Subject: Vacuum lifter for glass panels, framework tender

Hello,

We buy workshop equipment for a group of regional transport authorities. Their glass stores need a battery-powered vacuum lifter that hangs from a crane and lets one operator take a pane from its rack, turn it, and lay it flat. We expect to order 100 a year.

Panes weigh up to 500 kg and measure up to 4.0 x 2.5 m, 20 mm thick. Most are at least 2.2 x 1.3 m, but some are 1.3 m square and weigh up to 85 kg. The racks lean 5 degrees. Operators grip a pane within 20 mm of its centre. It must turn without limit, hold at every quarter turn, and tilt from upright to flat, with no more than 250 N of hand force at the pane's edge.

The crane hook is 25 mm wide and 35 mm deep at its saddle, under a block 150 mm across. Roofs are low: saddle to pane centre may be 1.4 m at most. The lifter may weigh 75 kg, and it travels in vans with 1.2 m between the wheel arches.

EN 13155 applies. The grip must hold twice the rated load, upright and flat, at the vacuum where the warning starts. A flat battery or broken lead must not drop the pane; it must stay held, with an alarm sounding, for at least five minutes. One charge should last an eight-hour shift of about 60 lifts. Work is under cover, at 0 to 40 °C, on clean, dry glass. It is not for building sites.

Bids are ranked on price, and our ceiling is 6,500 euros each. Our own workshops do the repairs with hand tools, so wearing parts should be ordinary trade items.

Regards,
Purchasing office

**Design reasoning**

## What 500 kg asks for

The pane weighs 4,905 N. Held upright, it hangs on friction alone. At a friction of 0.5 and a factor of 2, the pads must pull 2 x 4,905 / 0.5 = 19.6 kN. I set the warning at 66 kPa, so the sealed area must be 0.297 m² for a plumb, centred pane.

Other load cases:

- **Tilt:** the glass lies 96 mm from the tilt pin, so a 20 mm pane has its centre at 106 mm. That gives 4,905 x 0.106 = 520 N m. I design for 560 N m, to include pads and frame.
- **Rotation:** a pane gripped 20 mm off centre gives 4,905 x 0.02 = 98 N m.
- **Hook:** pane and lifter together are taken as 567 kg, or 5.6 kN.

## Choosing the layout

| Choice | Option | At the brief's limits | Result |
|---|---|---|---|
| Pads | Four on a cross | Each must seal on 308 mm; a flat 4 m pane overhangs the pad centres by 1.56 m, about 9 MPa in the glass | Rejected |
| | Six: a cross and two arms | Each must seal on 252 mm; overhang 1.17 m, about 5 MPa | Chosen |
| Hanging point | Hook on top of a straight mast | 202 mm from the tilt pin's vertical; the rated pane leans about 16° when upright | Rejected |
| | Jib reaching back over the pin | A flat, centred pane hangs level | Chosen |
| Tilt | Electric actuator | 9.9 kN on a 57 mm lever, plus drive and controls | Rejected on price |
| | By hand, with a latch | Heavy panes need the crane's help | Chosen, but a hand-cranked screw must replace the latch |
| Vacuum supply | On the mast | Needs a rotary joint for endless turning | Rejected |
| | On the turning frame | No hose or cable crosses the tilt or the turning joint | Chosen |

Six pads sealing on 252 mm would hold a plumb, centred pane 2.01 times, but only 1.94 times at its 5° lean, and 1.85 at the outer pad if it is also gripped 20 mm off centre. Mine therefore seal on 285 mm and measure 303 mm over the lip. Together they pull 25.3 kN.

Four pads stand 445 mm from the hub and two at 830 mm. Over the lips they measure 1,963 x 1,193 mm. The arms pull out for small panes, and shut-off couplings close their hoses. Four pads still pull 16.8 kN, enough at the same factor for 428 kg upright, plumb and centred.

## Hanging a pane larger than the mast

A 4 m pane turned on end rises past the hook, so the mast stands on the operator's side. Its jib ends 62 mm short of the glass, or 27 mm with the tilt pushed to its back stop. The hook hangs over the tilt pin, which leaves 96 - 75 = 21 mm between its block and the glass while the tilt is latched.

With the rated pane upright, the centre of mass swings under the hook. The lean is about 520 / 5,560 = 94 mm over 1,063 mm, or 5°, which matches the racks. Three more lug holes at 35 mm pitch each add about 2°.

The mast is 60 x 4 mm square tube with a 50.8 x 4 mm tube pinned inside. Where the inner tube leaves the outer, 5.6 kN acts at 0.22 m: 1.23 kN m / 9,900 mm³ = 124 MPa, against 355 MPa for S355.

## Holding the tilt

A hook on the mast catches an 18 mm pin in the hub block. The pull is 560 / 0.0568 = 9.9 kN. Above the pin the hook is about 21 x 10 mm; bending and tension together give 310 MPa, and about 465 MPa at the curved inner edge. Toughened 42CrMo4 of this thickness yields at about 750 MPa, so it carries that, but not the doubled test load, which brings the edge to 930 MPa. The screw that replaces the latch must carry it.

The tooth wraps under the pin, so the load draws it shut. It lifts only after the pane is pushed back 2°. The hook sits outside one cheek, so that side's bush takes about 11.2 kN: 70 MPa on 20 x 8 mm of phosphor bronze.

## Turning and indexing

Two opposed 32908 tapered bearings carry a 40 mm spindle. The pane's centre lies 86 mm from the hub block's face: 4,905 x 0.086 = 420 N m, or 67 MPa in the spindle where it enters the block. The more loaded bearing sees about 13 kN; the static rating has to be confirmed with the supplier.

A sprung plunger enters one of eight holes on an 85 mm radius, so the frame locks every 45°. It takes 98 / 0.085 = 1,150 N, which bends its 16 mm body to about 65 MPa.

## Frame, arms and pads

Four 60 x 30 x 2 mm tubes form a square ring with a socket on each corner. A 4 mm plate in each mitre keeps the corners in shape. The arms are 50.8 x 2 mm tube. One pad's share, 817 N, acts 325 mm outside the socket: 266 N m / 5,770 mm³ = 46 MPa. If a long pane bends and hangs on the two arm pads alone, it is 138 MPa, or 276 MPa under the doubled test load, against 355 MPa, so 2 mm is enough.

Each pad rocks 8.5° either way on a clevis pin to meet the glass. A rubber ring inside the pad bears the pane, so that it is not bent into the disc.

## Vacuum that outlasts the battery

The release valve latches: without current it stays where it is. A check valve and a 1.4 litre reservoir (84 mm bore x 250 mm) stand behind the grip. A stored charge of 1 F sounds a second buzzer if the supply fails. Release needs a push and a turn.

Pump and controls draw 56 W, or 4.7 A. The 9 Ah battery therefore gives at most 1.9 hours of running, about a quarter of a shift.

## Materials and processes for 100 a year

At this volume and price, only the pad seal gets its own mould.

| Pieces | Material | Process |
|---|---|---|
| Mast, jib, arms, ring, sockets | S355 | Sawn tube, then drilled, welded or both |
| Cheeks, index disc, centre plate | S355 | Laser-cut |
| Pad carriers | S355 | Laser-cut, folded |
| Hub block | S355 | Milled from bright bar |
| Bearing housing | S355 | Turned, seats ground |
| Spindle, pins, plunger | 42CrMo4 | Turned |
| Latch hook | 42CrMo4 | Laser-cut, tooth hardened |
| Tray, cover, battery case | 5052 aluminium | Laser-cut; tray and case folded |
| Pad discs | 6061 aluminium | Laser-cut, milled |
| Manifolds | 6061 aluminium | Sawn, drilled, tapped |
| Pad seals | EPDM | Compression moulded |

Sawing and laser cutting ask for straight tubes and flat blanks. Folding asks for 2 mm inside radii in the housing. Cheek bores are reamed in line after welding, because heat moves them.

Bearings, shackle, pump, valves, battery, fittings, hoses, instruments and fasteners are bought.

## Hoses and leads

A ring of 5 x 8 mm polyurethane tube joins four corner blocks. Rubber hoses run from there to the pads, with slack for their rocking. The battery's leads run round the window, and every plug on the control board differs from the others.

## Assembly and service

1. Weld and coat the frame, then screw on the tray.
2. Build the bearing unit. The spindle is pressed into the front cone against a sleeve, so no force passes through the rollers; the rear cone slides on afterwards.
3. Fit the vacuum parts, board, battery and cover.
4. Add hub block, mast, latch, arms and pads.

Pads, arms and mast head come off by linch pins. The battery comes out at the back after four screws.

## Check against the brief

| Target | Verdict |
|---|---|
| Twice 500 kg, flat | Missed for a long pane: 25.3 kN is five times the load if the pads share it evenly, but a long pane bends and loads the arm pads more. On those two alone it would be 8.4 / 4.9 = 1.7 times, so the pads need sprung mounts that keep each below half its pull; their stiffness has to be worked out |
| Twice 500 kg, upright | Met by calculation at a friction of 0.5: 1.85 x (285 / 252)² = 2.37 at the outer pad, with the pane at its 5° lean and gripped 20 mm off centre, and about 2.2 in mid-tilt, the worst angle, if the pads share evenly. Missed in mid-tilt for a long pane that pulls on the arm pads alone: about 1.4 at 56°, so the sprung mounts must be worked out for that angle too. Upright it needs a friction of 0.42; to be tested. Pads this wide hold more air, so refilling and battery life need a test |
| Large and small panes | Met: pads cover 1,963 x 1,193 mm; 1,193 mm square without arms. A 1.3 m pane gripped 20 mm off centre still reaches 33 mm past the lips |
| Endless turn, quarter-turn hold | Met: locks every 45° |
| Upright to flat | Met for a centred pane. Nothing latches the flat end, so a pane gripped 20 mm off centre can hang about 11° off level (20 mm over 106 mm); half a turn puts its heavy side against the stop |
| 250 N, turning | 98 / 1.25 = 78 N at the edge plus bearing friction; to be tested |
| 250 N, tilting | Missed above about 260 kg for a pane 2.5 m high, and above about 120 kg for one 1.3 m high; heavier panes are landed on one edge and lowered by the crane. A hand-cranked, self-locking screw must replace the latch, with a crank rod long enough to stand clear of the lower edge, which comes out by half the pane's height; crank force, weight and price have to be worked out |
| Rack lean of 5° | To be tested: the rated pane hangs at 5°, but the empty lifter has to be pushed to that lean, and lighter panes need another lug hole |
| Hook and block | Hook: met, with a bow 50 mm deep and 43 mm wide. Block: 21 mm clear when latched, but missed with the pane pushed back 2°, when the glass is 59 mm from the hook's centre and the block needs 75. The tilt screw needs no such push, and must stop at upright |
| 1.4 m to pane centre | Met: 1.14 m upright, 1.25 m flat |
| 75 kg | Estimated at 60 to 67 kg, which leaves 8 kg for the screw and sprung mounts; to be weighed |
| 1.2 m in the van | Met: 1.01 m with pads and arms off |
| Held without power, alarm for five minutes | Valve stays put; leakage and alarm time to be tested |
| Eight-hour shift | To be tested: 1.9 hours of running leaves at most 1.9 minutes for each of 60 lifts |
| EN 13155 | Missed by the latch hook, whose inner edge yields under the doubled test load; the screw that replaces the latch must carry it. Type test to come |
| Under cover, 0 to 40 °C | To be tested |
| Repair with hand tools, trade parts | Met for pump, valves, hoses and battery; the bearings are trade items but need a press, and pad seals, support rings, tilt bushes and springs are our own parts. May we supply these as spare sets, and have your workshops a press? |
| 6,500 euros | Not costed; hand-moved axes, cut and folded pieces and a lead-acid battery serve it, but the whole lifter, with screw and sprung mounts, has to be costed at 100 a year before release |

Weak spots I accept: there is no water trap before the pump, and the filter is cramped. The single vacuum circuit suits workshops, not building sites.

The tilt has no damper either, and that I do not accept: a heavy pane off its latch swings its lower edge at the operator, which the screw must prevent.

The model that follows has neither the screw nor the sprung mounts yet. Until both are worked out and proven, and the pads with them, and the whole lifter is costed, I hold back its release; the spares can wait.

design.py (build123d, millimetres) builds the pieces and their assembly, and ends with product, the parts list, where each made piece names the folder of its shop programs. Its other words: bodies: what moves as one, the first standing still; joins: how the copies of a body hold; joints: a tree, each at 0 in the pose drawn; after: joints that move first; holds_by: the pair that keeps a setting, or hand, or load; stops: copies that meet at the end of a range; followers: pushed along until they touch; springs: their two ends; cables: drawn only; order: each copy with the way it comes from, and how far; show: about six seconds of the product at work; stands: false if it is held, hung or bolted down; mounted: what a wall, door or bench holds; slack: loose by nature, but captive; flexes: a piece that bends as the hinge; bends: pressed aside as the other moves; carries: the load of its use; yearly: how many are made in a year; spec: the ratings, loads, sizes and flows of such a product; drives: what moves each axis; tools: tool points with their payload. Part 1 of 3:

FILE: design.py
"""Battery vacuum lifter for glass: six 303 mm pads, 500 kg, tilted and turned by hand."""

import math
from collections import namedtuple

from build123d import *


# ---------------------------------------------------------------- sizes
# The turning frame is laid out on its back plane: heights run from there toward the operator.
BACK_Y = 103  # back plane of the frame, behind the cover's face

# Threads
PITCH = {3: 0.5, 4: 0.7, 5: 0.8, 8: 1.25, 10: 1.5, 9.73: 0.907, 13.16: 1.337}
TAP_DRILL = {3: 2.5, 4: 3.3, 5: 4.2, 8: 6.8, 10: 8.5, 9.73: 8.8, 13.16: 11.8}
G18, G14 = 9.73, 13.16  # ISO 228 G1/8 and G1/4
CLEAR = {3: 3.4, 4: 4.5, 5: 5.5, 8: 9}
CLINCH_HOLE = {3: 4.2, 4: 5.4, 5: 6.4}

# Square tubes: side, wall, corner radius
# All three are telescoping precision tube: the outer is bought on its bore, 52 +-0.3 with the seam scarfed flush, and the inner ones hold +-0.3,
# so 0.3 to 0.9 mm is free on each side
OUTER = (60, 4, 8)
ARM = (50.8, 2, 5)
INNER = (50.8, 4, 8)
TUBE = OUTER[0]

# Cross frame
RING_IN, RING_W, RING_WALL, RING_R = 127.5, 30, 2, 4
RING_OUT = RING_IN + RING_W
PLATE_T = 5
MITRE, MITRE_T = (42, TUBE), 4
MITRE_AT, MITRE_SHIFT = (RING_IN + RING_W / 2) * math.sqrt(2), MITRE_T / math.sqrt(2)
NOTCH_APEX = RING_OUT * math.sqrt(2)
NOTCH_RELIEF, NOTCH_OVERRUN = 8, 1
SOCKET_FROM, SOCKET_TO = NOTCH_APEX - TUBE / 2 + OUTER[1], 505
CORNER_PAD, ARM_PAD = 445, 830
ARM_FROM, ARM_TO = 350, 865
SLEEVE_L = 95
TRAY_SCREWS, TRAY_HOLE = (250, 325), 5.2

# Clevis pins
PIN_D, PIN_HOLE, PIN_HEAD, PIN_HEAD_H, PIN_TIP = 11.9, 12.2, 18, 4, 9
LATCH_PIN_D, LATCH_HOLE, LATCH_HEAD = 15.9, 16.1, 22
LINCH_D, LINCH_AT, LINCH_HINGE = 4.5, 2.5, (9.6, 0, 4)
PAD_GRIP, MAST_GRIP, LATCH_GRIP = 73, 61, 87.5

# Pads, from the back of the disc
PAD_BACK = -24
PAD_D, DISC_D, DISC_T, PAD_T = 303, 259, 10, 25  # seals on 285 mm
RIM_D, SEAL_SQUEEZE, BEAD_D, BEAD_T = 273, 1.3, 239, 22
BEAD_GAPS, BEAD_GAP_W, BEAD_GAP_H = 8, 6, 6
RIB_IN, RIB_OUT, RIB_T, LAND_IN, MIDDLE_T, GROOVE_T = 104, 144, 16, 178, 4, 6
SUPPORT_T, RIB_DUCT = 5, (6, 3)
PAD_BOLTS, PAD_PORT, PAD_ROCK = 88, 98, 8.5
CARRIER_T, CARRIER_R, BAR_W, EAR_W, EAR_GAP, EAR_H, WEB_W = 5, 7.5, 32, 48, 62, 68, 46
PAD_PIVOT = TUBE / 2 - PAD_BACK
BUFFER_D, BUFFER_H = 35, 20

# Housing; x and y run along its sides
SIDE, WINDOW, CORNER_CUT = 570, 250, 372
SHEET, SHEET_R = 2, 2
FOLD = SHEET + SHEET_R
WALL_H, WALL_L, LIP_W = BACK_Y - SHEET, 472, 18
BACK_OPENING = 280
COVER_SCREW_AT, COVER_SCREW_PITCH, LINER_SCREW_AT = 275, 182, 135
HANDLE_D, HANDLE_WALL, HANDLE_SPAN, HANDLE_RISE, HANDLE_R, HANDLE_H = 20, 1.5, 186, 112, 50, 51
PLUG_D, PLUG_L, PLUG_WELD = 16.9, 16, 1.5
BACKING = (50, 84, 4)
GAUGE_AT, GAUGE_D, GAUGE_HOLE = (-92, 226), 40, 44
SELECTOR_AT = (-216, 86)
CUP_FLANGE, CUP_D, CUP_BORE, CUP_DEPTH, CUP_T, CUP_SCREW_R = 72, 56, 52, 18, 2, 32.5
METER_AT, METER_D, METER_THREAD = (-92, -183), 37, 28
LAMPS_AT = [(-110, -234), (-74, -234)]
PANEL_THREAD, PANEL_PLAY = 22, 0.4  # IEC 60947-5-1 22 mm mounting
CHARGE_AT = (172, 48)
RATING_AT, RATING_SIZE, RATING_RIVETS, RIVET_D = (-189, 64), (78, 45, 0.8), (68, 35), 2.5
CORNER_PLATE, CORNER_HOLE = (65, 40), 17

# Vacuum parts
BLOCK_FROM, BLOCK_TO, BLOCK_W, BLOCK_H = 319, 369, 56, 30
PORT_H, PORT_SPREAD, PORT_DEPTH = 78, 15, 8
BLOCK_SCREWS, GALLERY_AT = (326, 339), 354
MAIN_Y, MAIN_H, MAIN_SCREWS = -23, 20, 80
MAIN_SIZE, MAIN_GALLERY, MAIN_PORTS, MAIN_HOLE = (35, 104, 30), 22, 60, 6.2
MAIN_X = -SIDE / 2 + SHEET + MAIN_GALLERY
FILTER_L, VALVE_L, VALVE_W, VALVE_SCREWS, VALVE_STROKE = 30, 34, 30, 24, 7
VALVE_SLOT = (9, 5)  # takes up what the filter's two threads give when they are turned upright
FILTER_X = -SIDE / 2 + SHEET + MAIN_SIZE[0] + FILTER_L / 2
VALVE_X = FILTER_X + FILTER_L / 2 + VALVE_L / 2
TANK_X, TANK_H, TANK_D, TANK_WALL, TANK_L, TANK_END, TANK_FOOT, TANK_SCREWS = 221.5, 47, 90, 3, 250, 8, 60, 44
PUMP_AT, PUMP_FEET, MOUNT_H, PUMP_HEAD = (75, -212), [(x, y) for x in (-75, 20) for y in (-39, 39)], 15, 68
LOW_RUN, DUCT = 69, 150  # height of the pump's lines, and the way round the window
HOSE_D, HOSE_BORE, BARB_D = 12, 6.3, 7.2
LINE_D, LINE_BORE, LINE_R = 8, 5, 20
FITTING_SEAT, CHECK_SEAT, COUPLING_L, NIPPLE_COLLAR, BARB_L, BARB_HEX = 5, 20, 30, 6, 18, 7

# Electrics
BATTERY = (151, 94, 65)  # 12 V 9 Ah block, lying on its side
CASE_AT, CASE_IN, CASE_FLANGE, CASE_SCREWS = (38, 216.5), (154, 109, 72), 200, (182, 50)
CASE_OPENING, GROMMET_AT, GROMMET_HOLE = (164, 115), (-46, 40), 9
FOAM, FOAM_GAP, END_FOAM, END_FOAM_H = (120, 70, 10), 7, (40, 20, 4), 52
FINGER_W, FINGER_H, FINGER_SPAN = 26, 35, 196  # notches by which the battery is gripped
STOPS_AT, FUSE_AT, FUSE = [(-10, 56), (58, 36)], (20, 14), (28, 20, 12)
CLIP, CLIP_WALL, RING_CLIPS, SOCKET_CLIP, WALL_CLIP_H = (18, 16, 9), 1.5, 45, 245, 32
BRACKET_W, BRACKET_H, BRACKET_WEB, BRACKET_SHELF, BRACKET_FOOT, BRACKET_SCREWS = 36, 71, -26, 14, -50, (18, -41)
BOARD_AT, BOARD, BOARD_HOLES, BOARD_H = (-92, -226), (100, 78, 1.6), (90, 68), 8
PLUGS = {"battery": (32, 30), "pump": (34, -30), "charger": (14, -32), "valve": (14, 32), "selector": (-2, 32), "transducer": (-17, 32), "panel": (-8, -32)}
VENTS_AT, VENT, VENT_PITCH = (-215, -115), (40, 4), 9

# Rotation
INDEX_D, INDEX_T, INDEX_R, INDEX_HOLE, INDEX_COUNT = 200, 8, 85, 14, 8
FLANGE_D, FLANGE_T, FLANGE_BOLT_R, FLANGE_BOLTS = 150, 8, 60, 8
FLANGE_H, FLANGE_WASHER_T = PLATE_T + INDEX_T, 4
FLANGE_TOP = FLANGE_H + FLANGE_T
BOSS_D, BOSS_END, BOSS_PLAY, SHOULDER_D, SHOULDER_T = 84, -30.5, 0.3, 56, 3  # the boss ends 15 mm short of the glass
BEARING_BORE, BEARING_D, BEARING_T, CUP_W = 40, 62, 15, 12  # ISO 355 32908
COLLAR_D, COLLAR_H, SEAL_T, SEAL_SUNK = 50, 14, 7, 0.5
END_CAP_D, END_CAP_T, END_CAP_PROUD = 72, 9, 1  # the rubber cap stands proud of the steel
SHOULDER_H = COLLAR_H - BEARING_T
REAR_CONE = SHOULDER_H - SHOULDER_T - BEARING_T
NUT_ROOM = REAR_CONE + 2
SPINDLE_END, RELIEF_D, RELIEF_W, KEYWAY_W, KEYWAY_DEPTH, TAB_T = -29.5, 37.7, 3, 6, 2.5, 1.25  # DIN 981 KM8 and MB8
NOSE_D, NOSE_L = 30, 6
HUB_W, HUB_BACK, HUB_FRONT, HUB_LOW, HUB_HIGH, HUB_EDGE = 57, 31, 71, -110, 80, 2
PLUNGER_D, PLUNGER_TIP, PLUNGER_NOSE, PLUNGER_TOP, PLUNGER_LIFT = 16, 6, 15, 50, 8
STEM_D, STEP_D, SPRING_SEAT, LIFT_SLOT, LIFT_SLOT_H = 10, 12, 69, (15, 6), 40.2
CAP_D, CAP_T = 40, 8
LEVER_D, LEVER_R, LEVER_Y, LEVER_H, LEVER_X, LEVER_ARM, LEVER_END, LEVER_ANGLE = 10, 20, -102, 45, -55, 102, -89, 28
LEVER_START, LEVER_SWING, LIFT_PIN, LIFT_REACH, LIFT_WAY, LIFT_WAY_H = 33, 33.5, (5, 20), 16, 14, 49
KNOB_D, KNOB_L, KNOB_THREAD = 16, 24, 12

# Tilt: places are (toward the glass, up) from the tilt pin
TILT_H, TILT_D, TILT_HEAD, TILT_HEAD_H, RAKE = 51, 20, 26, 3, 3
BUSH_D, BUSH_FLANGE, BUSH_COLLAR = 24, 32, 1
CHEEK_T, CHEEK_R, CHEEK_TOP, CHEEK_NECK = 8, 28, 210, 172
CATCH_D, CATCH_UP, CATCH_L = 18, 58, 90
STOP_PIN_D, STOP_PIN_DOWN, STOP_PIN_L = 12, 60, 80
LATCH_AT, LATCH_KNOB_AT, LATCH_EYE_AT, LATCH_SWING = (-77, 74), (-61, -10), (-30, 15), 11.5
HOOK_T, HOOK_PLAY = 10, 0.5
TOOTH_DEPTH, TOOTH_WRAP, SLACK, POST_HOLE = 6, 33, 2, 12.5  # SLACK: degrees past upright, which free the hook
POST_D, POST_SPAN, SPRING_LEAN, LATCH_SPRING_X, LATCH_WIRE = 5, 32, 8, 55.5, 1.2
HOOK_REACH = (POST_D + LATCH_WIRE) / 2  # the spring's hooks pass round the far sides of post and anchor
LATCH_SPRING = dict(wire=LATCH_WIRE, outer=8, active_coils=16, free_length=32, fitted_length=POST_SPAN + 2 * HOOK_REACH)
PLUNGER_SPRING = dict(wire=1.5, outer=15.3, active_coils=3.5, free_length=24.5, fitted_length=SPRING_SEAT - PLUNGER_TOP)
MAST_OFF, MAST_FOOT, MAST_TOP, MAST_PINS = -147, 111, 595, (492, 562)
SLIDE_FOOT, JIB_UP, JIB_END = 420, 1010, 86  # the jib ends over 60 mm short of the glass, so that a pane of any size turns past it
KNEE, KNEE_T, KNEE_DRAIN = (62, 84), 6, 30
KNEE_SHIFT = KNEE_T / math.sqrt(2)
# The last hole stands over the tilt pin, so that a flat pane hangs level; the others lean the pads to meet a pane on its rack
LUG_T, LUG_H, LUG_HOLE, LUG_HOLE_H, LUG_LAST, LUG_PITCH, LUG_COUNT, LUG_EDGE = 12, 51, 21, 28, 56, 35, 4, 24
LUG_SPAN = (LUG_COUNT - 1) * LUG_PITCH
SHACKLE_BAR, SHACKLE_PIN, SHACKLE_JAW, SHACKLE_EYE, SHACKLE_INSIDE = 16, 19, 27, 40, (43, 64)  # RR-C-271 bow shackle of 3.25 t

HUB_Z = CORNER_PAD + PAD_D / 2
CHEEK_OUT = TUBE / 2 + CHEEK_T
HOOK_IN = CHEEK_OUT + HOOK_PLAY
HOOK_OUT = HOOK_IN + HOOK_T
HOOK_L = math.hypot(LATCH_AT[0], CATCH_UP - LATCH_AT[1])
HOOK_ANGLE = math.degrees(math.atan2(CATCH_UP - LATCH_AT[1], -LATCH_AT[0]))

BOTTOM = (Align.CENTER, Align.CENTER, Align.MIN)
TOP = (Align.CENTER, Align.CENTER, Align.MAX)
DOWN = (0, 0, -1)

# ---------------------------------------------------------------- features
Drilled = namedtuple("Drilled", "at along d depth tap tap_depth reamed", defaults=(0, 0, False))


def tapped(at, along, size, depth, thread):
    return Drilled(at, along, TAP_DRILL[size], depth, size, thread)


def tapped_through(at, along, size, thickness):
    return tapped(at, along, size, thickness + 4 * PITCH[size], thickness + 2 * PITCH[size])


def turned_by(point, angle):
    c, s = math.cos(math.radians(angle)), math.sin(math.radians(angle))
    return point[0] * c - point[1] * s, point[0] * s + point[1] * c


def ring_of(radius, count):
    return [turned_by((radius, 0), 360 * k / count) for k in range(count)]


def corners_of(size, centre=(0, 0)):
    return [(centre[0] + i * size[0] / 2, centre[1] + j * size[1] / 2) for i in (-1, 1) for j in (-1, 1)]


def outline(points, plane=Plane.XY):
    """A sketch through corners (x, y), or (x, y, radius) where they are rounded."""
    with BuildSketch(plane) as sketch:
        with BuildLine():
            Polyline([p[:2] for p in points], close=True)
        make_face()
        for x, y, radius in (p for p in points if len(p) == 3):
            fillet(sketch.vertices().sort_by_distance((x, y, 0))[0], radius)
    return sketch.sketch


def lathed(profile):
    """A profile of (diameter, z) revolved about Z."""
    with BuildPart() as part:
        revolve(outline([(d / 2, *rest) for d, *rest in profile], Plane.XZ), Axis.Z)
    return part.part


def sleeve(bore, outside, low, high):
    return lathed([(bore, low), (outside, low), (outside, high), (bore, high)])


def hexagon(across, low, high):
    with BuildPart() as part:
        with BuildSketch(Plane.XY.offset(low)):
            RegularPolygon(across / 2, 6, major_radius=False)
        extrude(amount=high - low)
        edge = 0.07 * across
        add(lathed([(0, low), (1.2 * across, low), (1.2 * across, high - edge), (0.96 * across, high), (0, high)]), mode=Mode.INTERSECT)
    return part.part


def drill(holes):
    """Cuts drilled and tapped holes, with their 118 degree points, into the part being built."""
    for hole in holes:
        mouth = [(hole.tap, 0), (hole.tap, hole.tap_depth), (hole.d, hole.tap_depth)] if hole.tap else [(hole.d, 0)]
        tool = lathed([(0, 0), *mouth, (hole.d, hole.depth), (0, hole.depth + 0.3 * hole.d)])
        add(Plane(hole.at, z_dir=hole.along) * tool, mode=Mode.SUBTRACT)


def box_section(plane, width, height, wall, radius):
    with BuildSketch(plane) as sketch:
        RectangleRounded(width, height, radius)
        RectangleRounded(width - 2 * wall, height - 2 * wall, radius - wall, mode=Mode.SUBTRACT)
    return sketch.sketch


def square_section(plane, tube):
    return box_section(plane, tube[0], *tube)


def bent_path(points, radius):
    """Straights through the points, joined by arcs."""
    points, edges = [Vector(p) for p in points], []
    start = points[0]
    for before, corner, after in zip(points, points[1:], points[2:]):
        back, on = (before - corner).normalized(), (after - corner).normalized()
        half = math.radians(back.get_angle(on)) / 2
        leg = radius / math.tan(half)
        crown = corner + (back + on).normalized() * (radius / math.sin(half) - radius)
        edges += [Edge.make_line(start, corner + back * leg), Edge.make_three_point_arc(corner + back * leg, crown, corner + on * leg)]
        start = corner + on * leg
    return Wire([*edges, Edge.make_line(start, points[-1])])


def piped(path, outside, bore=0):
    with BuildPart() as part:
        with BuildSketch(Plane(path @ 0, z_dir=path % 0)):
            Circle(outside / 2)
            if bore:
                Circle(bore / 2, mode=Mode.SUBTRACT)
        sweep(path=path)
    return part.part


# ---------------------------------------------------------------- mast
def mast_holes(tube):
    return [Drilled((-tube[0] / 2, 0, z), (1, 0, 0), PIN_HOLE, tube[0] + 2) for z in MAST_PINS]


def make_mast_tube():
    with BuildPart() as part:
        extrude(square_section(Plane.XY, OUTER), MAST_TOP)
        split(bisect_by=Plane((0, 0, MAST_FOOT), z_dir=(0, 1, 1)))
        drill(mast_holes(OUTER))
    return part.part


def make_mast_slide():
    with BuildPart() as part:
        extrude(square_section(Plane.XY.offset(SLIDE_FOOT), INNER), JIB_UP)
        split(bisect_by=Plane((0, 0, JIB_UP - KNEE_SHIFT), z_dir=(0, -1, -1)))
        drill(mast_holes(INNER))
    return part.part


def make_jib():
    with BuildPart() as part:
        extrude(square_section(Plane.XZ.offset(MAST_OFF - JIB_END), INNER), JIB_END - MAST_OFF + TUBE)
        split(bisect_by=Plane((0, KNEE_SHIFT, 0), z_dir=(0, 1, 1)))
    return part.part


def make_knee_plate():
    """Welded between the mitres of slide and jib, so that the knee bears the tubes' full moment."""
    with BuildPart() as part:
        with BuildSketch():
            RectangleRounded(*KNEE, 12)
            Circle(KNEE_DRAIN / 2, mode=Mode.SUBTRACT)
        extrude(amount=KNEE_T)
    return part.part


def make_balance_lug():
    far = LUG_SPAN + LUG_EDGE
    with BuildPart() as part:
        extrude(outline([(-2 * LUG_EDGE, 0), (far, 0), (far, LUG_H, 22), (-LUG_EDGE, LUG_H, 22)]), LUG_T, dir=(0, 0, 1))
        with Locations([(k * LUG_PITCH, LUG_HOLE_H) for k in range(LUG_COUNT)]):
            Hole(LUG_HOLE / 2)
    return part.part


def on_hook(point):
    x, y = turned_by(point, HOOK_ANGLE)
    return LATCH_AT[0] + x, LATCH_AT[1] + y


EYE_AT = on_hook(LATCH_EYE_AT)
ANCHOR_AT = tuple(a + b for a, b in zip(EYE_AT, turned_by((0, POST_SPAN), SPRING_LEAN)))
CHEEK_BORES = [Drilled((0, 0, CHEEK_T), DOWN, BUSH_D, CHEEK_T + 2, reamed=True), Drilled((*LATCH_AT, CHEEK_T), DOWN, LATCH_HOLE, CHEEK_T + 2)]
# The spring's M5 post reaches into a hole in the right cheek, whose wall stops the hook both ways; the hole keeps clear of the cheek's loaded edges.
EYE_LIFTED = Vector(on_hook(turned_by(LATCH_EYE_AT, LATCH_SWING)))
STOP_AT = EYE_LIFTED + (Vector(EYE_AT) - EYE_LIFTED).normalized() * (POST_HOLE - POST_D) / 2
LATCH_HOLES = [tapped_through((*ANCHOR_AT, CHEEK_T), DOWN, 5, CHEEK_T), Drilled((STOP_AT.X, STOP_AT.Y, CHEEK_T), DOWN, POST_HOLE, CHEEK_T + 2)]
# The cheeks' front edge runs from the mast's foot to their round end; the hub's stop pin meets it when the pane lies flat.
CHEEK_SEAT = [turned_by((MAST_OFF + side * TUBE / 2, z), RAKE) for side, z in [(-1, MAST_FOOT + TUBE / 2), (-1, CHEEK_TOP), (1, CHEEK_TOP), (1, CHEEK_NECK)]]
EDGE_NORMAL = turned_by(tuple(Vector(CHEEK_SEAT[0]).normalized()), math.degrees(math.acos(CHEEK_R / math.hypot(*CHEEK_SEAT[0]))))
STOP_PIN_FORWARD = (CHEEK_R + STOP_PIN_D / 2 + STOP_PIN_DOWN * EDGE_NORMAL[0]) / EDGE_NORMAL[1]


def cheek_blank():
    """The nose stops the catch pin just past upright."""
    nose = turned_by((0, CATCH_UP), SLACK)[0] - CATCH_D / 2
    toe, shoulder = (CHEEK_R * EDGE_NORMAL[0], CHEEK_R * EDGE_NORMAL[1]), turned_by((CHEEK_R, 0), 50)
    with BuildSketch() as sketch:
        with BuildLine():
            Polyline(toe, *CHEEK_SEAT, (nose - 8, CATCH_UP + 6), (nose, CATCH_UP + 6), (nose, CATCH_UP - 12), shoulder)
            ThreePointArc(shoulder, (CHEEK_R, 0), toe)
        make_face()
        fillet(sketch.vertices().sort_by_distance((*CHEEK_SEAT[3], 0))[0], 20)
        fillet(sketch.vertices().sort_by_distance((nose, CATCH_UP - 12, 0))[0], 4)
    return sketch.sketch


def make_mast_cheek():
    with BuildPart() as part:
        extrude(cheek_blank(), CHEEK_T, dir=(0, 0, 1))
        drill(CHEEK_BORES)
    return part.part


def make_latch_cheek():
    with BuildPart() as part:
        add(make_mast_cheek())
        drill(LATCH_HOLES)
    return part.part


BUSH_FIT, BUSH_BORE, TILT_FIT = BUSH_D + 0.06, TILT_D + 0.06, TILT_D - 0.05  # the bore closes to size as the bush is pressed in


def make_tilt_bush():
    return lathed([(BUSH_BORE + 1, -BUSH_COLLAR), (BUSH_FLANGE, -BUSH_COLLAR), (BUSH_FLANGE, 0), (BUSH_FIT, 0), (BUSH_FIT, CHEEK_T - 0.5),
                   (BUSH_FIT - 1, CHEEK_T), (BUSH_BORE + 1, CHEEK_T), (BUSH_BORE, CHEEK_T - 0.5), (BUSH_BORE, 0.5 - BUSH_COLLAR)])


CLIP_AT = 2 * CHEEK_OUT + 1
TILT_GROOVE = (19, CLIP_AT, CLIP_AT + 1.3)  # DIN 471 for 20 mm: diameter, from, to


def make_tilt_pin():
    end = CLIP_AT + 4.6
    with BuildPart() as part:
        add(lathed([(0, -TILT_HEAD_H), (TILT_HEAD, -TILT_HEAD_H), (TILT_HEAD, 0), (TILT_FIT, 0), (TILT_FIT, end - 1), (TILT_FIT - 2, end), (0, end)]))
        add(sleeve(TILT_GROOVE[0], TILT_HEAD, *TILT_GROOVE[1:]), mode=Mode.SUBTRACT)
    return part.part


def linch_hole(grip, d=PIN_D):
    return [Drilled((d / 2, 0, grip + LINCH_AT), (-1, 0, 0), LINCH_D + 0.2, d + 2)]


def clevis_pin(grip, d=PIN_D, head=PIN_HEAD):
    end = grip + PIN_TIP
    with BuildPart() as part:
        add(lathed([(0, -PIN_HEAD_H), (head, -PIN_HEAD_H), (head, 0), (d, 0), (d, end - 1), (d - 2, end), (0, end)]))
        drill(linch_hole(grip, d))
    return part.part


def make_mast_pin():
    return clevis_pin(MAST_GRIP)


def make_latch_pin():
    return clevis_pin(LATCH_GRIP, LATCH_PIN_D, LATCH_HEAD)


def make_pad_pin():
    return clevis_pin(PAD_GRIP)


HOOK_HOLES = [Drilled((0, 0, HOOK_T), DOWN, LATCH_HOLE, HOOK_T + 2), tapped_through((*LATCH_EYE_AT, HOOK_T), DOWN, 5, HOOK_T),
              Drilled((*LATCH_KNOB_AT, HOOK_T), DOWN, 8.4, HOOK_T + 2)]


def hook_blank():
    """The tooth cradles the catch pin past its centre, so the hook lifts only once the pane is pushed back off it; its ramp rides over the pin."""
    seat = CATCH_D / 2 + 0.05
    lip, throat = turned_by((seat, 0), -TOOTH_WRAP), HOOK_L - seat - 5
    with BuildSketch() as sketch:
        add(outline([(-70, -19, 8), (0, -17, 16), (throat, -3, 2), (throat, seat, 8), (HOOK_L, seat), (HOOK_L + lip[0], lip[1]), (HOOK_L + seat - 1, -TOOTH_DEPTH),
                     (HOOK_L + seat + 3, -TOOTH_DEPTH), (102, 8, 3), (97, 34, 4), (-5, 17, 16), (-33, 24, 8), (-70, -2, 8)]))
        with Locations((HOOK_L, 0)):
            Circle(seat, mode=Mode.SUBTRACT)
    return sketch.sketch


def make_latch_hook():
    with BuildPart() as part:
        extrude(hook_blank(), HOOK_T, dir=(0, 0, 1))
        drill(HOOK_HOLES)
    return part.part


LATCH_KNOB_HOLE, LEVER_KNOB_HOLE = (tapped((0, 0, 0), (0, 0, 1), size, KNOB_THREAD + 6, KNOB_THREAD + 2.5) for size in (8, LEVER_D))


def knob(hole):
    with BuildPart() as part:
        Cylinder(KNOB_D / 2, KNOB_L, align=BOTTOM)
        chamfer(part.edges().filter_by(GeomType.CIRCLE), 1)
        drill([hole])
    return part.part


def make_latch_knob():
    return knob(LATCH_KNOB_HOLE)


def make_lever_knob():
    return knob(LEVER_KNOB_HOLE)


def coil(wire, outer, fitted_length, **_):
    return sleeve(outer - 2 * wire, outer, 0, fitted_length)


def make_latch_spring():
    return coil(**LATCH_SPRING)


# ---------------------------------------------------------------- hub
HUB_CROSS_BORES = [(0, TILT_H, TILT_D), (CATCH_UP, TILT_H, CATCH_D), (LEVER_Y, LEVER_H, LEVER_D + 0.2),
                   (-STOP_PIN_DOWN, TILT_H + STOP_PIN_FORWARD, STOP_PIN_D - 0.02)]
HUB_WAY = [Drilled((0, HUB_LOW, LIFT_WAY_H), (0, 1, 0), LIFT_WAY, -INDEX_R - HUB_LOW - 2)]


def make_hub_block():
    with BuildPart() as part:
        with Locations((0, (HUB_LOW + HUB_HIGH) / 2, HUB_BACK)):
            Box(HUB_W, HUB_HIGH - HUB_LOW, HUB_FRONT - HUB_BACK, align=BOTTOM)
        chamfer(part.edges().filter_by(Axis.Y).group_by(Axis.Z)[-1], HUB_EDGE)
        with Locations(Plane((0, 0, HUB_BACK), z_dir=DOWN)):
            CounterBoreHole(NOSE_D / 2, BEARING_BORE / 2, HUB_FRONT - NOSE_L - HUB_BACK)
        with Locations(Plane((0, -INDEX_R, HUB_BACK), z_dir=DOWN)):
            CounterBoreHole(STEM_D / 2 + 0.1, PLUNGER_D / 2, SPRING_SEAT - HUB_BACK)
        for y, d in [(0, BEARING_BORE), (-INDEX_R, PLUNGER_D)]:
            with Locations((0, y, HUB_BACK)):
                Cone(d / 2 + 0.5, d / 2 - 0.5, 1, align=BOTTOM, mode=Mode.SUBTRACT)
        for y, z, d in HUB_CROSS_BORES:
            bore = lathed([(0, 0), (d + 1, 0), (d, 0.5), (d, HUB_W - 0.5), (d + 1, HUB_W), (0, HUB_W)])
            add(Plane((-HUB_W / 2, y, z), z_dir=(1, 0, 0)) * bore, mode=Mode.SUBTRACT)
        drill(HUB_WAY)
    return part.part


CATCH_FIT = CATCH_D + 0.035  # s6


def make_catch_pin():
    with BuildPart() as part:
        Cylinder(CATCH_FIT / 2, CATCH_L)
        chamfer(part.edges().filter_by(GeomType.CIRCLE), 1)
    return part.part


FIXED_SEAT, SLIDING_SEAT, SHANK_FIT, NOSE_FIT = BEARING_BORE + 0.02, BEARING_BORE, BEARING_BORE - 0.05, NOSE_D - 0.3  # m5, h5, f7, clear
SHANK_TOP = HUB_FRONT - NOSE_L - 0.5
SPINDLE_HOLE = [Drilled((BEARING_BORE / 2, 0, TILT_H), (-1, 0, 0), TILT_D + 0.25, BEARING_BORE + 2)]


def make_spindle():
    with BuildPart() as part:
        add(lathed([(0, SPINDLE_END), (SLIDING_SEAT - 2, SPINDLE_END), (SLIDING_SEAT, SPINDLE_END + 1), (SLIDING_SEAT, SHOULDER_H - 1), (FIXED_SEAT, SHOULDER_H),
                    (FIXED_SEAT, COLLAR_H), (COLLAR_D - 1, COLLAR_H), (COLLAR_D, COLLAR_H + 0.5), (COLLAR_D, HUB_BACK), (SHANK_FIT, HUB_BACK),
                    (SHANK_FIT, SHANK_TOP - 0.5), (SHANK_FIT - 1, SHANK_TOP), (NOSE_FIT, SHANK_TOP), (NOSE_FIT, HUB_FRONT + 0.5), (NOSE_FIT - 1, HUB_FRONT + 1),
                    (0, HUB_FRONT + 1)]))
        add(sleeve(RELIEF_D, COLLAR_D, REAR_CONE, REAR_CONE + RELIEF_W), mode=Mode.SUBTRACT)
        with BuildSketch(Plane.XZ.offset(KEYWAY_DEPTH - BEARING_BORE / 2)):  # for the washer's tab
            SlotCenterPoint((0, SPINDLE_END), (0, REAR_CONE - 1), KEYWAY_W)
        extrude(amount=-KEYWAY_W, mode=Mode.SUBTRACT)
        drill(SPINDLE_HOLE)
    return part.part


PLUNGER_FIT, PLUNGER_TIP_D, STEP_TOP = PLUNGER_D - 0.08, INDEX_HOLE - 0.8, SPRING_SEAT - PLUNGER_LIFT
PLUNGER_HOLES = [tapped((0, 0, HUB_FRONT), DOWN, 5, 13, 10)]


def make_index_plunger():
    with BuildPart() as part:
        add(lathed([(0, PLUNGER_TIP), (PLUNGER_TIP_D - 2, PLUNGER_TIP), (PLUNGER_TIP_D, PLUNGER_TIP + 1), (PLUNGER_TIP_D, PLUNGER_NOSE), (PLUNGER_FIT, PLUNGER_NOSE + 2),
                    (PLUNGER_FIT, PLUNGER_TOP), (STEP_D, PLUNGER_TOP, 0.5), (STEP_D, STEP_TOP), (STEM_D, STEP_TOP), (STEM_D, HUB_FRONT - 0.5), (STEM_D - 1, HUB_FRONT),
                    (0, HUB_FRONT)]))
        with BuildSketch(Plane.XZ), Locations((0, LIFT_SLOT_H)):
            SlotOverall(*LIFT_SLOT, rotation=90)
        extrude(amount=PLUNGER_D, both=True, mode=Mode.SUBTRACT)
        drill(PLUNGER_HOLES)
    return part.part


CAP_SINK = 11.2  # ISO 10642 M5


def make_plunger_cap():
    return lathed([(CLEAR[5], 0), (CAP_D, 0), (CAP_D, CAP_T - 1), (CAP_D - 2, CAP_T), (CAP_SINK, CAP_T), (CLEAR[5], CAP_T - (CAP_SINK - CLEAR[5]) / 2)])


def make_plunger_spring():
    return coil(**PLUNGER_SPRING)


LEVER_HOLE = [Drilled((0, *turned_by((-LEVER_D / 2, 0), -LEVER_ANGLE)), (0, *turned_by((1, 0), -LEVER_ANGLE)), LIFT_PIN[0] - 0.02, LEVER_D + 2,
                      reamed=True)]


def make_index_lever():
    with BuildPart() as part:
        add(piped(bent_path([(LEVER_START, 0, 0), (LEVER_X, 0, 0), (LEVER_X, LEVER_ARM, 0), (LEVER_END, LEVER_ARM, 0)], LEVER_R), LEVER_D))
        drill(LEVER_HOLE)
    return part.part


FLANGE_TAPS = [tapped_through((*p, FLANGE_TOP), DOWN, 8, FLANGE_T) for p in ring_of(FLANGE_BOLT_R, FLANGE_BOLTS)]
CUP_SEAT, CAP_SEAT = BEARING_D - 0.03, END_CAP_D - 0.03  # N7


def make_bearing_housing():
    rear = SHOULDER_H - SHOULDER_T
    with BuildPart() as part:
        add(lathed([(CAP_SEAT + 2, BOSS_END), (BOSS_D - 2, BOSS_END), (BOSS_D, BOSS_END + 1), (BOSS_D, FLANGE_H), (FLANGE_D, FLANGE_H), (FLANGE_D, FLANGE_TOP - 1),
                    (FLANGE_D - 2, FLANGE_TOP), (CUP_SEAT + 2, FLANGE_TOP), (CUP_SEAT, FLANGE_TOP - 1), (CUP_SEAT, SHOULDER_H), (SHOULDER_D, SHOULDER_H),
                    (SHOULDER_D, rear), (CUP_SEAT, rear), (CUP_SEAT, NUT_ROOM + 1), (CUP_SEAT + 2, NUT_ROOM), (CAP_SEAT, NUT_ROOM), (CAP_SEAT, BOSS_END + 1)]))
        drill(FLANGE_TAPS)
    return part.part


def hub_pattern():
    with BuildSketch() as sketch:
        Circle((BOSS_D + BOSS_PLAY) / 2)
        with PolarLocations(FLANGE_BOLT_R, FLANGE_BOLTS):
            Circle(CLEAR[8] / 2)
    return sketch.sketch


def make_index_disc():
    with BuildPart() as part:
        with BuildSketch():
            Circle(INDEX_D / 2)
            add(hub_pattern(), mode=Mode.SUBTRACT)
            with PolarLocations(INDEX_R, INDEX_COUNT):
                Circle(INDEX_HOLE / 2, mode=Mode.SUBTRACT)
        extrude(amount=INDEX_T)
    return part.part


# ---------------------------------------------------------------- cross frame, arms and pads
def make_centre_plate():
    with BuildPart() as part:
        with BuildSketch():
            RectangleRounded(2 * RING_IN, 2 * RING_IN, 4)
            add(hub_pattern(), mode=Mode.SUBTRACT)
        extrude(amount=PLATE_T)
    return part.part


RING_VENT = [Drilled((0, 0, -TUBE / 2), (0, 0, 1), 5, RING_WALL + 2)]


def make_ring_tube():
    middle = RING_IN + RING_W / 2
    with BuildPart() as part:
        extrude(box_section(Plane.YZ, RING_W, TUBE, RING_WALL, RING_R), RING_OUT + 1, both=True)
        for end in (-1, 1):
            split(bisect_by=Plane((end * (middle - MITRE_SHIFT), 0, 0), z_dir=(-end, 1, 0)))
        drill(RING_VENT)
    return part.part


def make_mitre_plate():
    """Welded between the mitres of two ring tubes, so that the corner keeps its shape under the arms' moment; the seams are dressed flush."""
    with BuildPart() as part:
        with BuildSketch():
            RectangleRounded(*MITRE, 2)
        extrude(amount=MITRE_T)
    return part.part


def pin_holes(tube, *places):
    return [Drilled((x, -tube[0] / 2, 0), (0, 1, 0), PIN_HOLE, tube[0] + 2) for x in places]


SOCKET_HOLES = [*pin_holes(OUTER, CORNER_PAD), *[tapped_through((x, 0, TUBE / 2), DOWN, 4, OUTER[1]) for x in BLOCK_SCREWS]]
TRAY_TAPS = [tapped_through((x, 0, -TUBE / 2), (0, 0, 1), 4, OUTER[1]) for x in TRAY_SCREWS]


def make_socket():
    with BuildPart() as part:
        extrude(square_section(Plane.YZ.offset(SOCKET_FROM), OUTER), SOCKET_TO - SOCKET_FROM)
        with BuildSketch():  # the mouth that sits on the ring's corner
            Rectangle(2 * RING_OUT, 2 * RING_OUT, rotation=45)
            SlotOverall(2 * (NOTCH_APEX + NOTCH_OVERRUN), NOTCH_RELIEF)
        extrude(amount=TUBE, both=True, mode=Mode.SUBTRACT)
        drill(SOCKET_HOLES + TRAY_TAPS)
    return part.part


ARM_HOLES, SLEEVE_HOLES = pin_holes(ARM, CORNER_PAD, ARM_PAD), pin_holes(OUTER, 0)


def make_arm():
    with BuildPart() as part:
        extrude(square_section(Plane.YZ.offset(ARM_FROM), ARM), ARM_TO - ARM_FROM)
        drill(ARM_HOLES)
    return part.part


def make_sleeve():
    with BuildPart() as part:
        extrude(square_section(Plane.YZ, OUTER), SLEEVE_L / 2, both=True)
        drill(SLEEVE_HOLES)
    return part.part


def carrier_base():
    """Two bars for the bolts and the web between them; the slits free the ears."""
    slit = (PAD_BOLTS - BAR_W - EAR_W) / 2
    with BuildSketch() as sketch:
        with GridLocations(PAD_BOLTS, 0, 2, 1):
            SlotCenterToCenter(PAD_BOLTS, BAR_W, rotation=90)
        Rectangle(PAD_BOLTS, WEB_W)
        with GridLocations(EAR_W + slit, WEB_W, 2, 2):
            Circle(slit / 2, mode=Mode.SUBTRACT)
        with GridLocations(PAD_BOLTS, PAD_BOLTS, 2, 2):
            Circle(CLEAR[8] / 2, mode=Mode.SUBTRACT)
    return sketch.sketch


def make_pad_carrier():
    inner, outer, heel = EAR_GAP / 2, EAR_GAP / 2 + CARRIER_T, CARRIER_R + CARRIER_T
    with BuildPart() as part:
        extrude(carrier_base(), CARRIER_T)
        extrude(outline([(-outer, EAR_H), (-outer, 0, heel), (outer, 0, heel), (outer, EAR_H), (inner, EAR_H), (inner, CARRIER_T, CARRIER_R),
                         (-inner, CARRIER_T, CARRIER_R), (-inner, EAR_H)], Plane.YZ), EAR_W / 2, both=True)
        fillet(part.edges().filter_by(Axis.Y).group_by(Axis.Z)[-1], 3)
        with Locations(Plane((0, 0, PAD_PIVOT), z_dir=(0, 1, 0))):
            Hole(PIN_HOLE / 2)
    return part.part


DISC_HOLES = [*[tapped((*p, 0), DOWN, 8, 12.9, 11) for p in corners_of((PAD_BOLTS, PAD_BOLTS))], tapped_through((0, -PAD_PORT, 0), DOWN, G14, DISC_T)]


def make_pad_disc():
    with BuildPart() as part:
        # the bolts' holes end blind in a ring rib on the vacuum side
        add(lathed([(0, 0), (DISC_D, 0), (DISC_D, -DISC_T), (LAND_IN, -DISC_T), (LAND_IN, -GROOVE_T), (RIB_OUT, -GROOVE_T), (RIB_OUT, -RIB_T), (RIB_IN, -RIB_T),
                    (RIB_IN, -MIDDLE_T), (0, -MIDDLE_T)]))
        with Locations((0, -(RIB_IN + RIB_OUT) / 4, -RIB_T)):  # lets the vacuum under the support ring to the middle
            Box(RIB_DUCT[0], (RIB_OUT - RIB_IN) / 2 + 4, RIB_DUCT[1], align=BOTTOM, mode=Mode.SUBTRACT)
        drill(DISC_HOLES)
    return part.part


def make_support_ring():
    """Bonded to the disc's rib; once the bead has sunk 1 mm, it bears the glass inside the pad."""
    with BuildPart() as part:
        with BuildSketch():
            Circle(RIB_OUT / 2)
            Circle(RIB_IN / 2, mode=Mode.SUBTRACT)
        extrude(amount=SUPPORT_T)
    return part.part


def make_pad_seal():
    """A collar round the disc, a lip that seals, and a bead that bears on the glass."""
    bore, half = DISC_D - 2 * SEAL_SQUEEZE, BEAD_GAP_W / 2
    gap = outline([(-half, -BEAD_T), (half, -BEAD_T), (half - 1, BEAD_GAP_H - BEAD_T, 1), (1 - half, BEAD_GAP_H - BEAD_T, 1)], Plane.YZ)
    with BuildPart() as part:
        add(lathed([(bore, 0), (RIM_D, 0, 1.5), (RIM_D, -12, 3), (PAD_D, 2 - PAD_T), (PAD_D, -PAD_T), (PAD_D - 6, -PAD_T), (DISC_D + 6, -15, 2),
                    (BEAD_D + 16, -15, 2), (BEAD_D + 14, -BEAD_T, 1.5), (BEAD_D + 2, -BEAD_T, 1.5), (BEAD_D, -DISC_T), (bore, -DISC_T)]))
        for k in range(BEAD_GAPS):  # gaps in the bead let the vacuum reach the lip
            extrude(gap.rotate(Axis.Z, 360 * (k + 0.5) / BEAD_GAPS), DISC_D / 2, dir=(*turned_by((1, 0), 360 * (k + 0.5) / BEAD_GAPS), 0), mode=Mode.SUBTRACT)
    return part.part


# ---------------------------------------------------------------- housing
LIP_SCREWS = [turned_by((COVER_SCREW_AT, k * COVER_SCREW_PITCH), 90 * side) for side in range(4) for k in (-1, 0, 1)]
LINER_SCREWS = ring_of(LINER_SCREW_AT, 4)
FRAME_SCREWS = [turned_by((x, 0), 45 + 90 * k) for k in range(4) for x in TRAY_SCREWS]
MOUNTS_AT = [(PUMP_AT[0] + x, PUMP_AT[1] + y) for x, y in PUMP_FEET]
TANK_FEET = corners_of((TANK_SCREWS, TANK_L + TANK_END), (TANK_X, 0))
VALVE_FEET = [(VALVE_X + side * VALVE_SCREWS / 2, MAIN_Y) for side in (-1, 1)]
BRACKET_FEET = [(GAUGE_AT[0] + side * BRACKET_SCREWS[0] / 2, GAUGE_AT[1] + BRACKET_SCREWS[1]) for side in (-1, 1)]
CASE_FEET, BOARD_FEET = corners_of(CASE_SCREWS, CASE_AT), corners_of(BOARD_HOLES, BOARD_AT)
CUP_SCREWS = [(SELECTOR_AT[0] + x, SELECTOR_AT[1] + y) for x, y in ring_of(CUP_SCREW_R, 3)]
# Holes in the outer walls: the wall's direction, place along it, height, diameter
WALL_HOLES = [*[(wall, side * HANDLE_SPAN / 2, HANDLE_H, CLEAR[8]) for wall in (90, 270) for side in (-1, 1)],
              *[(180, side * MAIN_SCREWS / 2 - MAIN_Y, MAIN_H, MAIN_HOLE) for side in (-1, 1)],
              *[(270, *p, RIVET_D + 0.1) for p in corners_of(RATING_RIVETS, RATING_AT)],
              (270, *CHARGE_AT, PANEL_THREAD + PANEL_PLAY)]
LIP_HOLES = [Drilled((*p, WALL_H), DOWN, CLINCH_HOLE[5], 2 * SHEET) for p in LIP_SCREWS]


def tray_floor():
    edge = SIDE / 2 - FOLD
    with BuildSketch() as sketch:
        Polygon([turned_by((edge, end * WALL_L / 2), 90 * side) for side in range(4) for end in (-1, 1)], align=None)
        RectangleRounded(BACK_OPENING, BACK_OPENING, 10, mode=Mode.SUBTRACT)
        with Locations(CASE_AT):
            RectangleRounded(*CASE_OPENING, 1, mode=Mode.SUBTRACT)
            SlotOverall(FINGER_SPAN, FINGER_W, mode=Mode.SUBTRACT)
        with Locations(VALVE_FEET):
            SlotOverall(*VALVE_SLOT, mode=Mode.SUBTRACT)
        with Locations(VENTS_AT), GridLocations(0, VENT_PITCH, 1, 4):  # for the pump's exhaust and the buzzer
            SlotOverall(*VENT, mode=Mode.SUBTRACT)
        for places, d in [(FRAME_SCREWS, TRAY_HOLE), (MOUNTS_AT + TANK_FEET + BRACKET_FEET, CLEAR[4]), (CASE_FEET, CLINCH_HOLE[5]),
                          (BOARD_FEET, CLINCH_HOLE[3])]:
            with Locations(places):
                Circle(d / 2, mode=Mode.SUBTRACT)
    return sketch.sketch


def make_housing_tray():
    out, edge = SIDE / 2, SIDE / 2 - FOLD
    wall = outline([(edge - FOLD, -SHEET), (out, -SHEET, FOLD), (out, WALL_H, FOLD), (out - LIP_W, WALL_H), (out - LIP_W, WALL_H - SHEET),
                 (out - SHEET, WALL_H - SHEET, SHEET_R), (out - SHEET, 0, SHEET_R), (edge - FOLD, 0)], Plane.XZ)
    with BuildPart() as part:
        extrude(tray_floor(), SHEET, dir=DOWN)
        for side in range(4):
            extrude(wall.rotate(Axis.Z, 90 * side), WALL_L / 2, both=True)
        with BuildSketch(Plane.XY.offset(WALL_H)):  # the lips are mitred, so that the sockets pass between them
            for angle in (45, 135):
                Rectangle(2 * SIDE, (edge - WALL_L / 2) * math.sqrt(2), rotation=angle)
        extrude(amount=SHEET, both=True, mode=Mode.SUBTRACT)
        drill([Drilled((*turned_by((out, along), way), h), (*turned_by((-1, 0), way), 0), d, 2 * SHEET) for way, along, h, d in WALL_HOLES])
        drill(LIP_HOLES)
    return part.part


LINER_HOLE = [Drilled((LINER_SCREW_AT, 0, WALL_H), DOWN, CLINCH_HOLE[5], 2 * SHEET)]


def make_window_wall():
    face = WINDOW / 2
    with BuildPart() as part:
        extrude(outline([(face, PLATE_T), (face + SHEET, PLATE_T), (face + SHEET, WALL_H - SHEET, SHEET_R), (face + LIP_W, WALL_H - SHEET), (face + LIP_W, WALL_H),
                         (face, WALL_H, FOLD)], Plane.XZ.offset(face)), WINDOW + SHEET, dir=(0, 1, 0))
        drill(LINER_HOLE)
    return part.part


def make_cover():
    with BuildPart() as part:
        with BuildSketch() as sketch:
            Rectangle(SIDE, SIDE)
            Rectangle(2 * CORNER_CUT, 2 * CORNER_CUT, rotation=45, mode=Mode.INTERSECT)
            fillet(sketch.vertices(), 3)
            RectangleRounded(WINDOW, WINDOW, 1, mode=Mode.SUBTRACT)
            for places, d in [(LIP_SCREWS + LINER_SCREWS, CLEAR[5]), (CUP_SCREWS, CLEAR[3]), ([GAUGE_AT], GAUGE_HOLE), ([SELECTOR_AT], CUP_D + PANEL_PLAY),
                              ([METER_AT], METER_THREAD + PANEL_PLAY), (LAMPS_AT, PANEL_THREAD + PANEL_PLAY)]:
                with Locations(places):
                    Circle(d / 2, mode=Mode.SUBTRACT)
        extrude(amount=SHEET)
    return part.part


def make_corner_plate():
    with BuildPart() as part:
        with BuildSketch():
            with Locations((0, (TUBE + WALL_H) / 2 - PORT_H)):
                RectangleRounded(*CORNER_PLATE, 1)
            Circle(CORNER_HOLE / 2, mode=Mode.SUBTRACT)  # the coupling passes through and seals on the block
        extrude(amount=SHEET)
    return part.part


def make_rating_plate():
    with BuildPart() as part:
        with BuildSketch():
            RectangleRounded(*RATING_SIZE[:2], 4)
            with GridLocations(*RATING_RIVETS, 2, 2):
                Circle((RIVET_D + 0.1) / 2, mode=Mode.SUBTRACT)
        extrude(amount=RATING_SIZE[2])
    return part.part


def make_handle():
    half = HANDLE_SPAN / 2
    return piped(bent_path([(0, -half, 0), (HANDLE_RISE, -half, 0), (HANDLE_RISE, half, 0), (0, half, 0)], HANDLE_R), HANDLE_D, HANDLE_D - 2 * HANDLE_WALL)


def make_handle_plug():
    """The outer chamfer takes the weld, which is dressed flush."""
    return lathed([(8, 0), (PLUG_D - 2 * PLUG_WELD, 0), (PLUG_D, PLUG_WELD), (PLUG_D, PLUG_L - 1), (PLUG_D - 2, PLUG_L), (8, PLUG_L)])


def make_handle_backing():
    """Spreads a handle's foot over the wall, from floor to lip."""
    with BuildPart() as part:
        with BuildSketch():
            RectangleRounded(*BACKING[:2], 6)
            Circle(CLEAR[8] / 2, mode=Mode.SUBTRACT)
        extrude(amount=BACKING[2])
    return part.part


CUP_HOLES = [Drilled((*p, CUP_T), DOWN, CLEAR[3], 2 * CUP_T) for p in ring_of(CUP_SCREW_R, 3)]


def make_selector_cup():
    hole, floor = PANEL_THREAD + PANEL_PLAY, -CUP_DEPTH
    with BuildPart() as part:
        add(lathed([(hole, floor - CUP_T), (CUP_D - 1, floor - CUP_T), (CUP_D, floor - CUP_T + 0.5), (CUP_D, 0), (CUP_FLANGE, 0), (CUP_FLANGE, CUP_T),
                    (CUP_BORE + 3, CUP_T), (CUP_BORE, CUP_T - 1.5), (CUP_BORE, floor), (hole, floor)]))
        drill(CUP_HOLES)
    return part.part


def make_gauge_bracket():
    web = BRACKET_WEB
    with BuildPart() as part:
        extrude(outline([(BRACKET_FOOT, 0), (web + SHEET, 0, FOLD), (web + SHEET, BRACKET_H - SHEET, SHEET_R), (BRACKET_SHELF, BRACKET_H - SHEET),
                         (BRACKET_SHELF, BRACKET_H), (web, BRACKET_H, FOLD), (web, SHEET, SHEET_R), (BRACKET_FOOT, SHEET)], Plane.YZ), BRACKET_W / 2, both=True)
        Hole(5)
        with Locations((0, BRACKET_SCREWS[1])), GridLocations(BRACKET_SCREWS[0], 0, 2, 1):
            Hole(CLINCH_HOLE[4] / 2)
    return part.part

def make_battery_case():
    x, y, h = CASE_IN[0] / 2, CASE_IN[1] / 2, CASE_IN[2]
    with BuildPart() as part:
        extrude(outline([(0, h), (x, h, SHEET_R), (x, 0, FOLD), (CASE_FLANGE / 2, 0), (CASE_FLANGE / 2, SHEET), (x + SHEET, SHEET, SHEET_R), (x + SHEET, h + SHEET, FOLD),
                         (0, h + SHEET)], Plane.XZ), y - SHEET_R, both=True)
        mirror(about=Plane.YZ)
        extrude(outline([(0, h), (y, h, SHEET_R), (y, SHEET), (y + SHEET, SHEET), (y + SHEET, h + SHEET, FOLD), (0, h + SHEET)], Plane.YZ), x - SHEET_R, both=True)
        mirror(about=Plane.XZ)
        with BuildSketch(Plane.YZ):
            SlotOverall(2 * FINGER_H, FINGER_W, rotation=90)
        extrude(amount=CASE_FLANGE, both=True, mode=Mode.SUBTRACT)
        drill([Drilled((-x - SHEET, *GROMMET_AT), (1, 0, 0), GROMMET_HOLE, 2 * SHEET)])
        with GridLocations(*CASE_SCREWS, 2, 2):
            Hole(CLEAR[5] / 2)
    return part.part


def make_battery_lid():
    with BuildPart() as part:
        with BuildSketch():
            RectangleRounded(CASE_FLANGE, CASE_OPENING[1] + 4, 4)
            with GridLocations(*CASE_SCREWS, 2, 2):
                Circle(CLEAR[5] / 2, mode=Mode.SUBTRACT)
        extrude(amount=SHEET)
    return part.part


def foam_pad(size):
    with BuildPart() as part:
        with BuildSketch():
            RectangleRounded(*size[:2], 4)
        extrude(amount=size[2])
    return part.part


def make_battery_pad():
    return foam_pad(FOAM)


def make_end_pad():
    return foam_pad(END_FOAM)


def make_control_board():
    with BuildPart() as part:
        with BuildSketch():
            Rectangle(*BOARD[:2])
            with GridLocations(*BOARD_HOLES, 2, 2):
                Circle(1.6, mode=Mode.SUBTRACT)
        extrude(amount=BOARD[2])
    return part.part


# ---------------------------------------------------------------- manifolds and reservoir
BLOCK_TOP = TUBE + BLOCK_H


def corner_block_holes(outlets):
    """Two ports for the ring main inside, the couplings' ports outside, and a plugged gallery across them."""
    inward, outward = GALLERY_AT - BLOCK_FROM + 4, BLOCK_TO - GALLERY_AT + 4
    return [tapped((GALLERY_AT, BLOCK_W / 2, PORT_H), (0, -1, 0), G18, BLOCK_W / 2 + PORT_SPREAD, PORT_DEPTH + 2),
            *[tapped((BLOCK_FROM, y, PORT_H), (1, 0, 0), G18, inward, PORT_DEPTH) for y in (-PORT_SPREAD, PORT_SPREAD)],
            *[tapped((BLOCK_TO, y, PORT_H), (-1, 0, 0), G18, outward, PORT_DEPTH) for y in outlets],
            *[Drilled((x, 0, BLOCK_TOP), DOWN, CLEAR[4], BLOCK_H + 2) for x in BLOCK_SCREWS]]


TWIN_HOLES, SINGLE_HOLES = corner_block_holes((-PORT_SPREAD, PORT_SPREAD)), corner_block_holes((0,))


def corner_block(holes):
    with BuildPart() as part:
        with Locations(((BLOCK_FROM + BLOCK_TO) / 2, 0, TUBE)):
            Box(BLOCK_TO - BLOCK_FROM, BLOCK_W, BLOCK_H, align=BOTTOM)
        drill(holes)
    return part.part


def make_twin_manifold():
    return corner_block(TWIN_HOLES)


def make_single_manifold():
    return corner_block(SINGLE_HOLES)


MAIN_HOLES = [*[tapped((0, side * MAIN_SIZE[1] / 2, 0), (0, -side, 0), G18, PORT_DEPTH + 4, PORT_DEPTH) for side in (-1, 1)],
              *[tapped((0, side * MAIN_PORTS / 2, MAIN_SIZE[2] / 2), DOWN, G18, MAIN_SIZE[2] / 2 + 4, PORT_DEPTH) for side in (-1, 1)],
              tapped((MAIN_SIZE[0] - MAIN_GALLERY, 0, 0), (-1, 0, 0), G18, MAIN_SIZE[0] - MAIN_GALLERY + 4, PORT_DEPTH),
              *[Drilled((0, side * MAIN_SIZE[1] / 2, 0), (0, -side, 0), 7, MAIN_SIZE[1] / 2) for side in (-1, 1)],
              *[tapped((-MAIN_GALLERY, side * MAIN_SCREWS / 2, 0), (1, 0, 0), 5, 13, 10) for side in (-1, 1)]]


def make_main_manifold():
    with BuildPart() as part:
        with Locations((MAIN_SIZE[0] / 2 - MAIN_GALLERY, 0, 0)):
            Box(*MAIN_SIZE)
        drill(MAIN_HOLES)
    return part.part


def make_reservoir_tube():
    return sleeve(TANK_D - 2 * TANK_WALL, TANK_D, -TANK_L / 2, TANK_L / 2)


TANK_HOLES = [tapped_through((0, LOW_RUN - TANK_H, TANK_END), DOWN, G18, TANK_END),
              *[tapped((side * TANK_SCREWS / 2, -TANK_H, TANK_END / 2), (0, 1, 0), 4, 11, 8) for side in (-1, 1)]]


def tank_end_blank():
    with BuildSketch() as sketch:
        Circle(TANK_D / 2)
        Rectangle(TANK_FOOT, TANK_H, align=(Align.CENTER, Align.MAX))
    return sketch.sketch


def make_reservoir_end():
    with BuildPart() as part:
        extrude(tank_end_blank(), TANK_END)
        drill(TANK_HOLES)
    return part.part


# ---------------------------------------------------------------- bought: fasteners
BUTTON = {3: (5.7, 1.65, 2), 4: (7.6, 2.2, 2.5), 5: (9.5, 2.75, 3)}  # ISO 7380: head, height, key
HEXAGON = {3: (5.5, 2), 5: (8, 3.5), 8: (13, 5.3)}  # ISO 4017: across flats, height


def shank(d, length):
    return [(0, -length), (0.76 * d, -length), (d, 0.12 * d - length), (d, 0)]


def socket_screw(profile, key):
    top = profile[-1][1]
    with BuildPart() as part:
        add(lathed(profile))
        with BuildSketch(Plane.XY.offset(top)):
            RegularPolygon(key / 2, 6, major_radius=False)
        extrude(amount=-0.55 * key, mode=Mode.SUBTRACT)
    return part.part


def make_button_screw(d, length):
    head, high, key = BUTTON[d]
    return socket_screw([*shank(d, length), (head, 0), (head, 0.2 * high), (0.7 * head, high, 0.3 * head), (0, high)], key)


def make_block_screw():
    return socket_screw([*shank(4, 35), (7, 0), (7, 3.6), (6.2, 4), (0, 4)], 3)


def make_knob_screw():
    return socket_screw([*shank(8, 20), (13, 0), (13, 7.2), (11.4, 8), (0, 8)], 6)


def make_cap_screw():
    return socket_screw([*shank(5, 16)[:3], (5, -3.1), (CAP_SINK, 0), (0, 0)], 3)


def make_hexagon_bolt(d, length):
    with BuildPart() as part:
        add(lathed([*shank(d, length), (0, 0)]))
        add(hexagon(HEXAGON[d][0], 0, HEXAGON[d][1]))
    return part.part


def make_nut(d, across, high):
    with BuildPart() as part:
        add(hexagon(across, 0, high))
        Hole(d / 2)
    return part.part


def make_clinch_nut(d, body):
    return lathed([(d, -0.9), (CLINCH_HOLE[d], -0.9), (CLINCH_HOLE[d], 0), (body, 0), (body, 2), (d, 2)])


def make_gallery_plug():
    return socket_screw([*shank(G18, 8), (0, 0)], 5)


def make_dowel_pin(d, length):
    with BuildPart() as part:
        Cylinder(d / 2, length, align=BOTTOM)
        chamfer(part.edges().filter_by(GeomType.CIRCLE), 0.08 * d)
    return part.part


def make_rivet(d, grip):
    head, high = 1.75 * d, 0.6 * d
    dome = (head ** 2 / 4 + high ** 2) / (2 * high)
    with BuildPart() as part:
        with Locations((0, 0, high - dome)):
            Sphere(dome)
        split(bisect_by=Plane.XY)
        Cylinder(d / 2, grip / 2, align=TOP)
        mirror(about=Plane.XY.offset(-grip / 2))
    return part.part
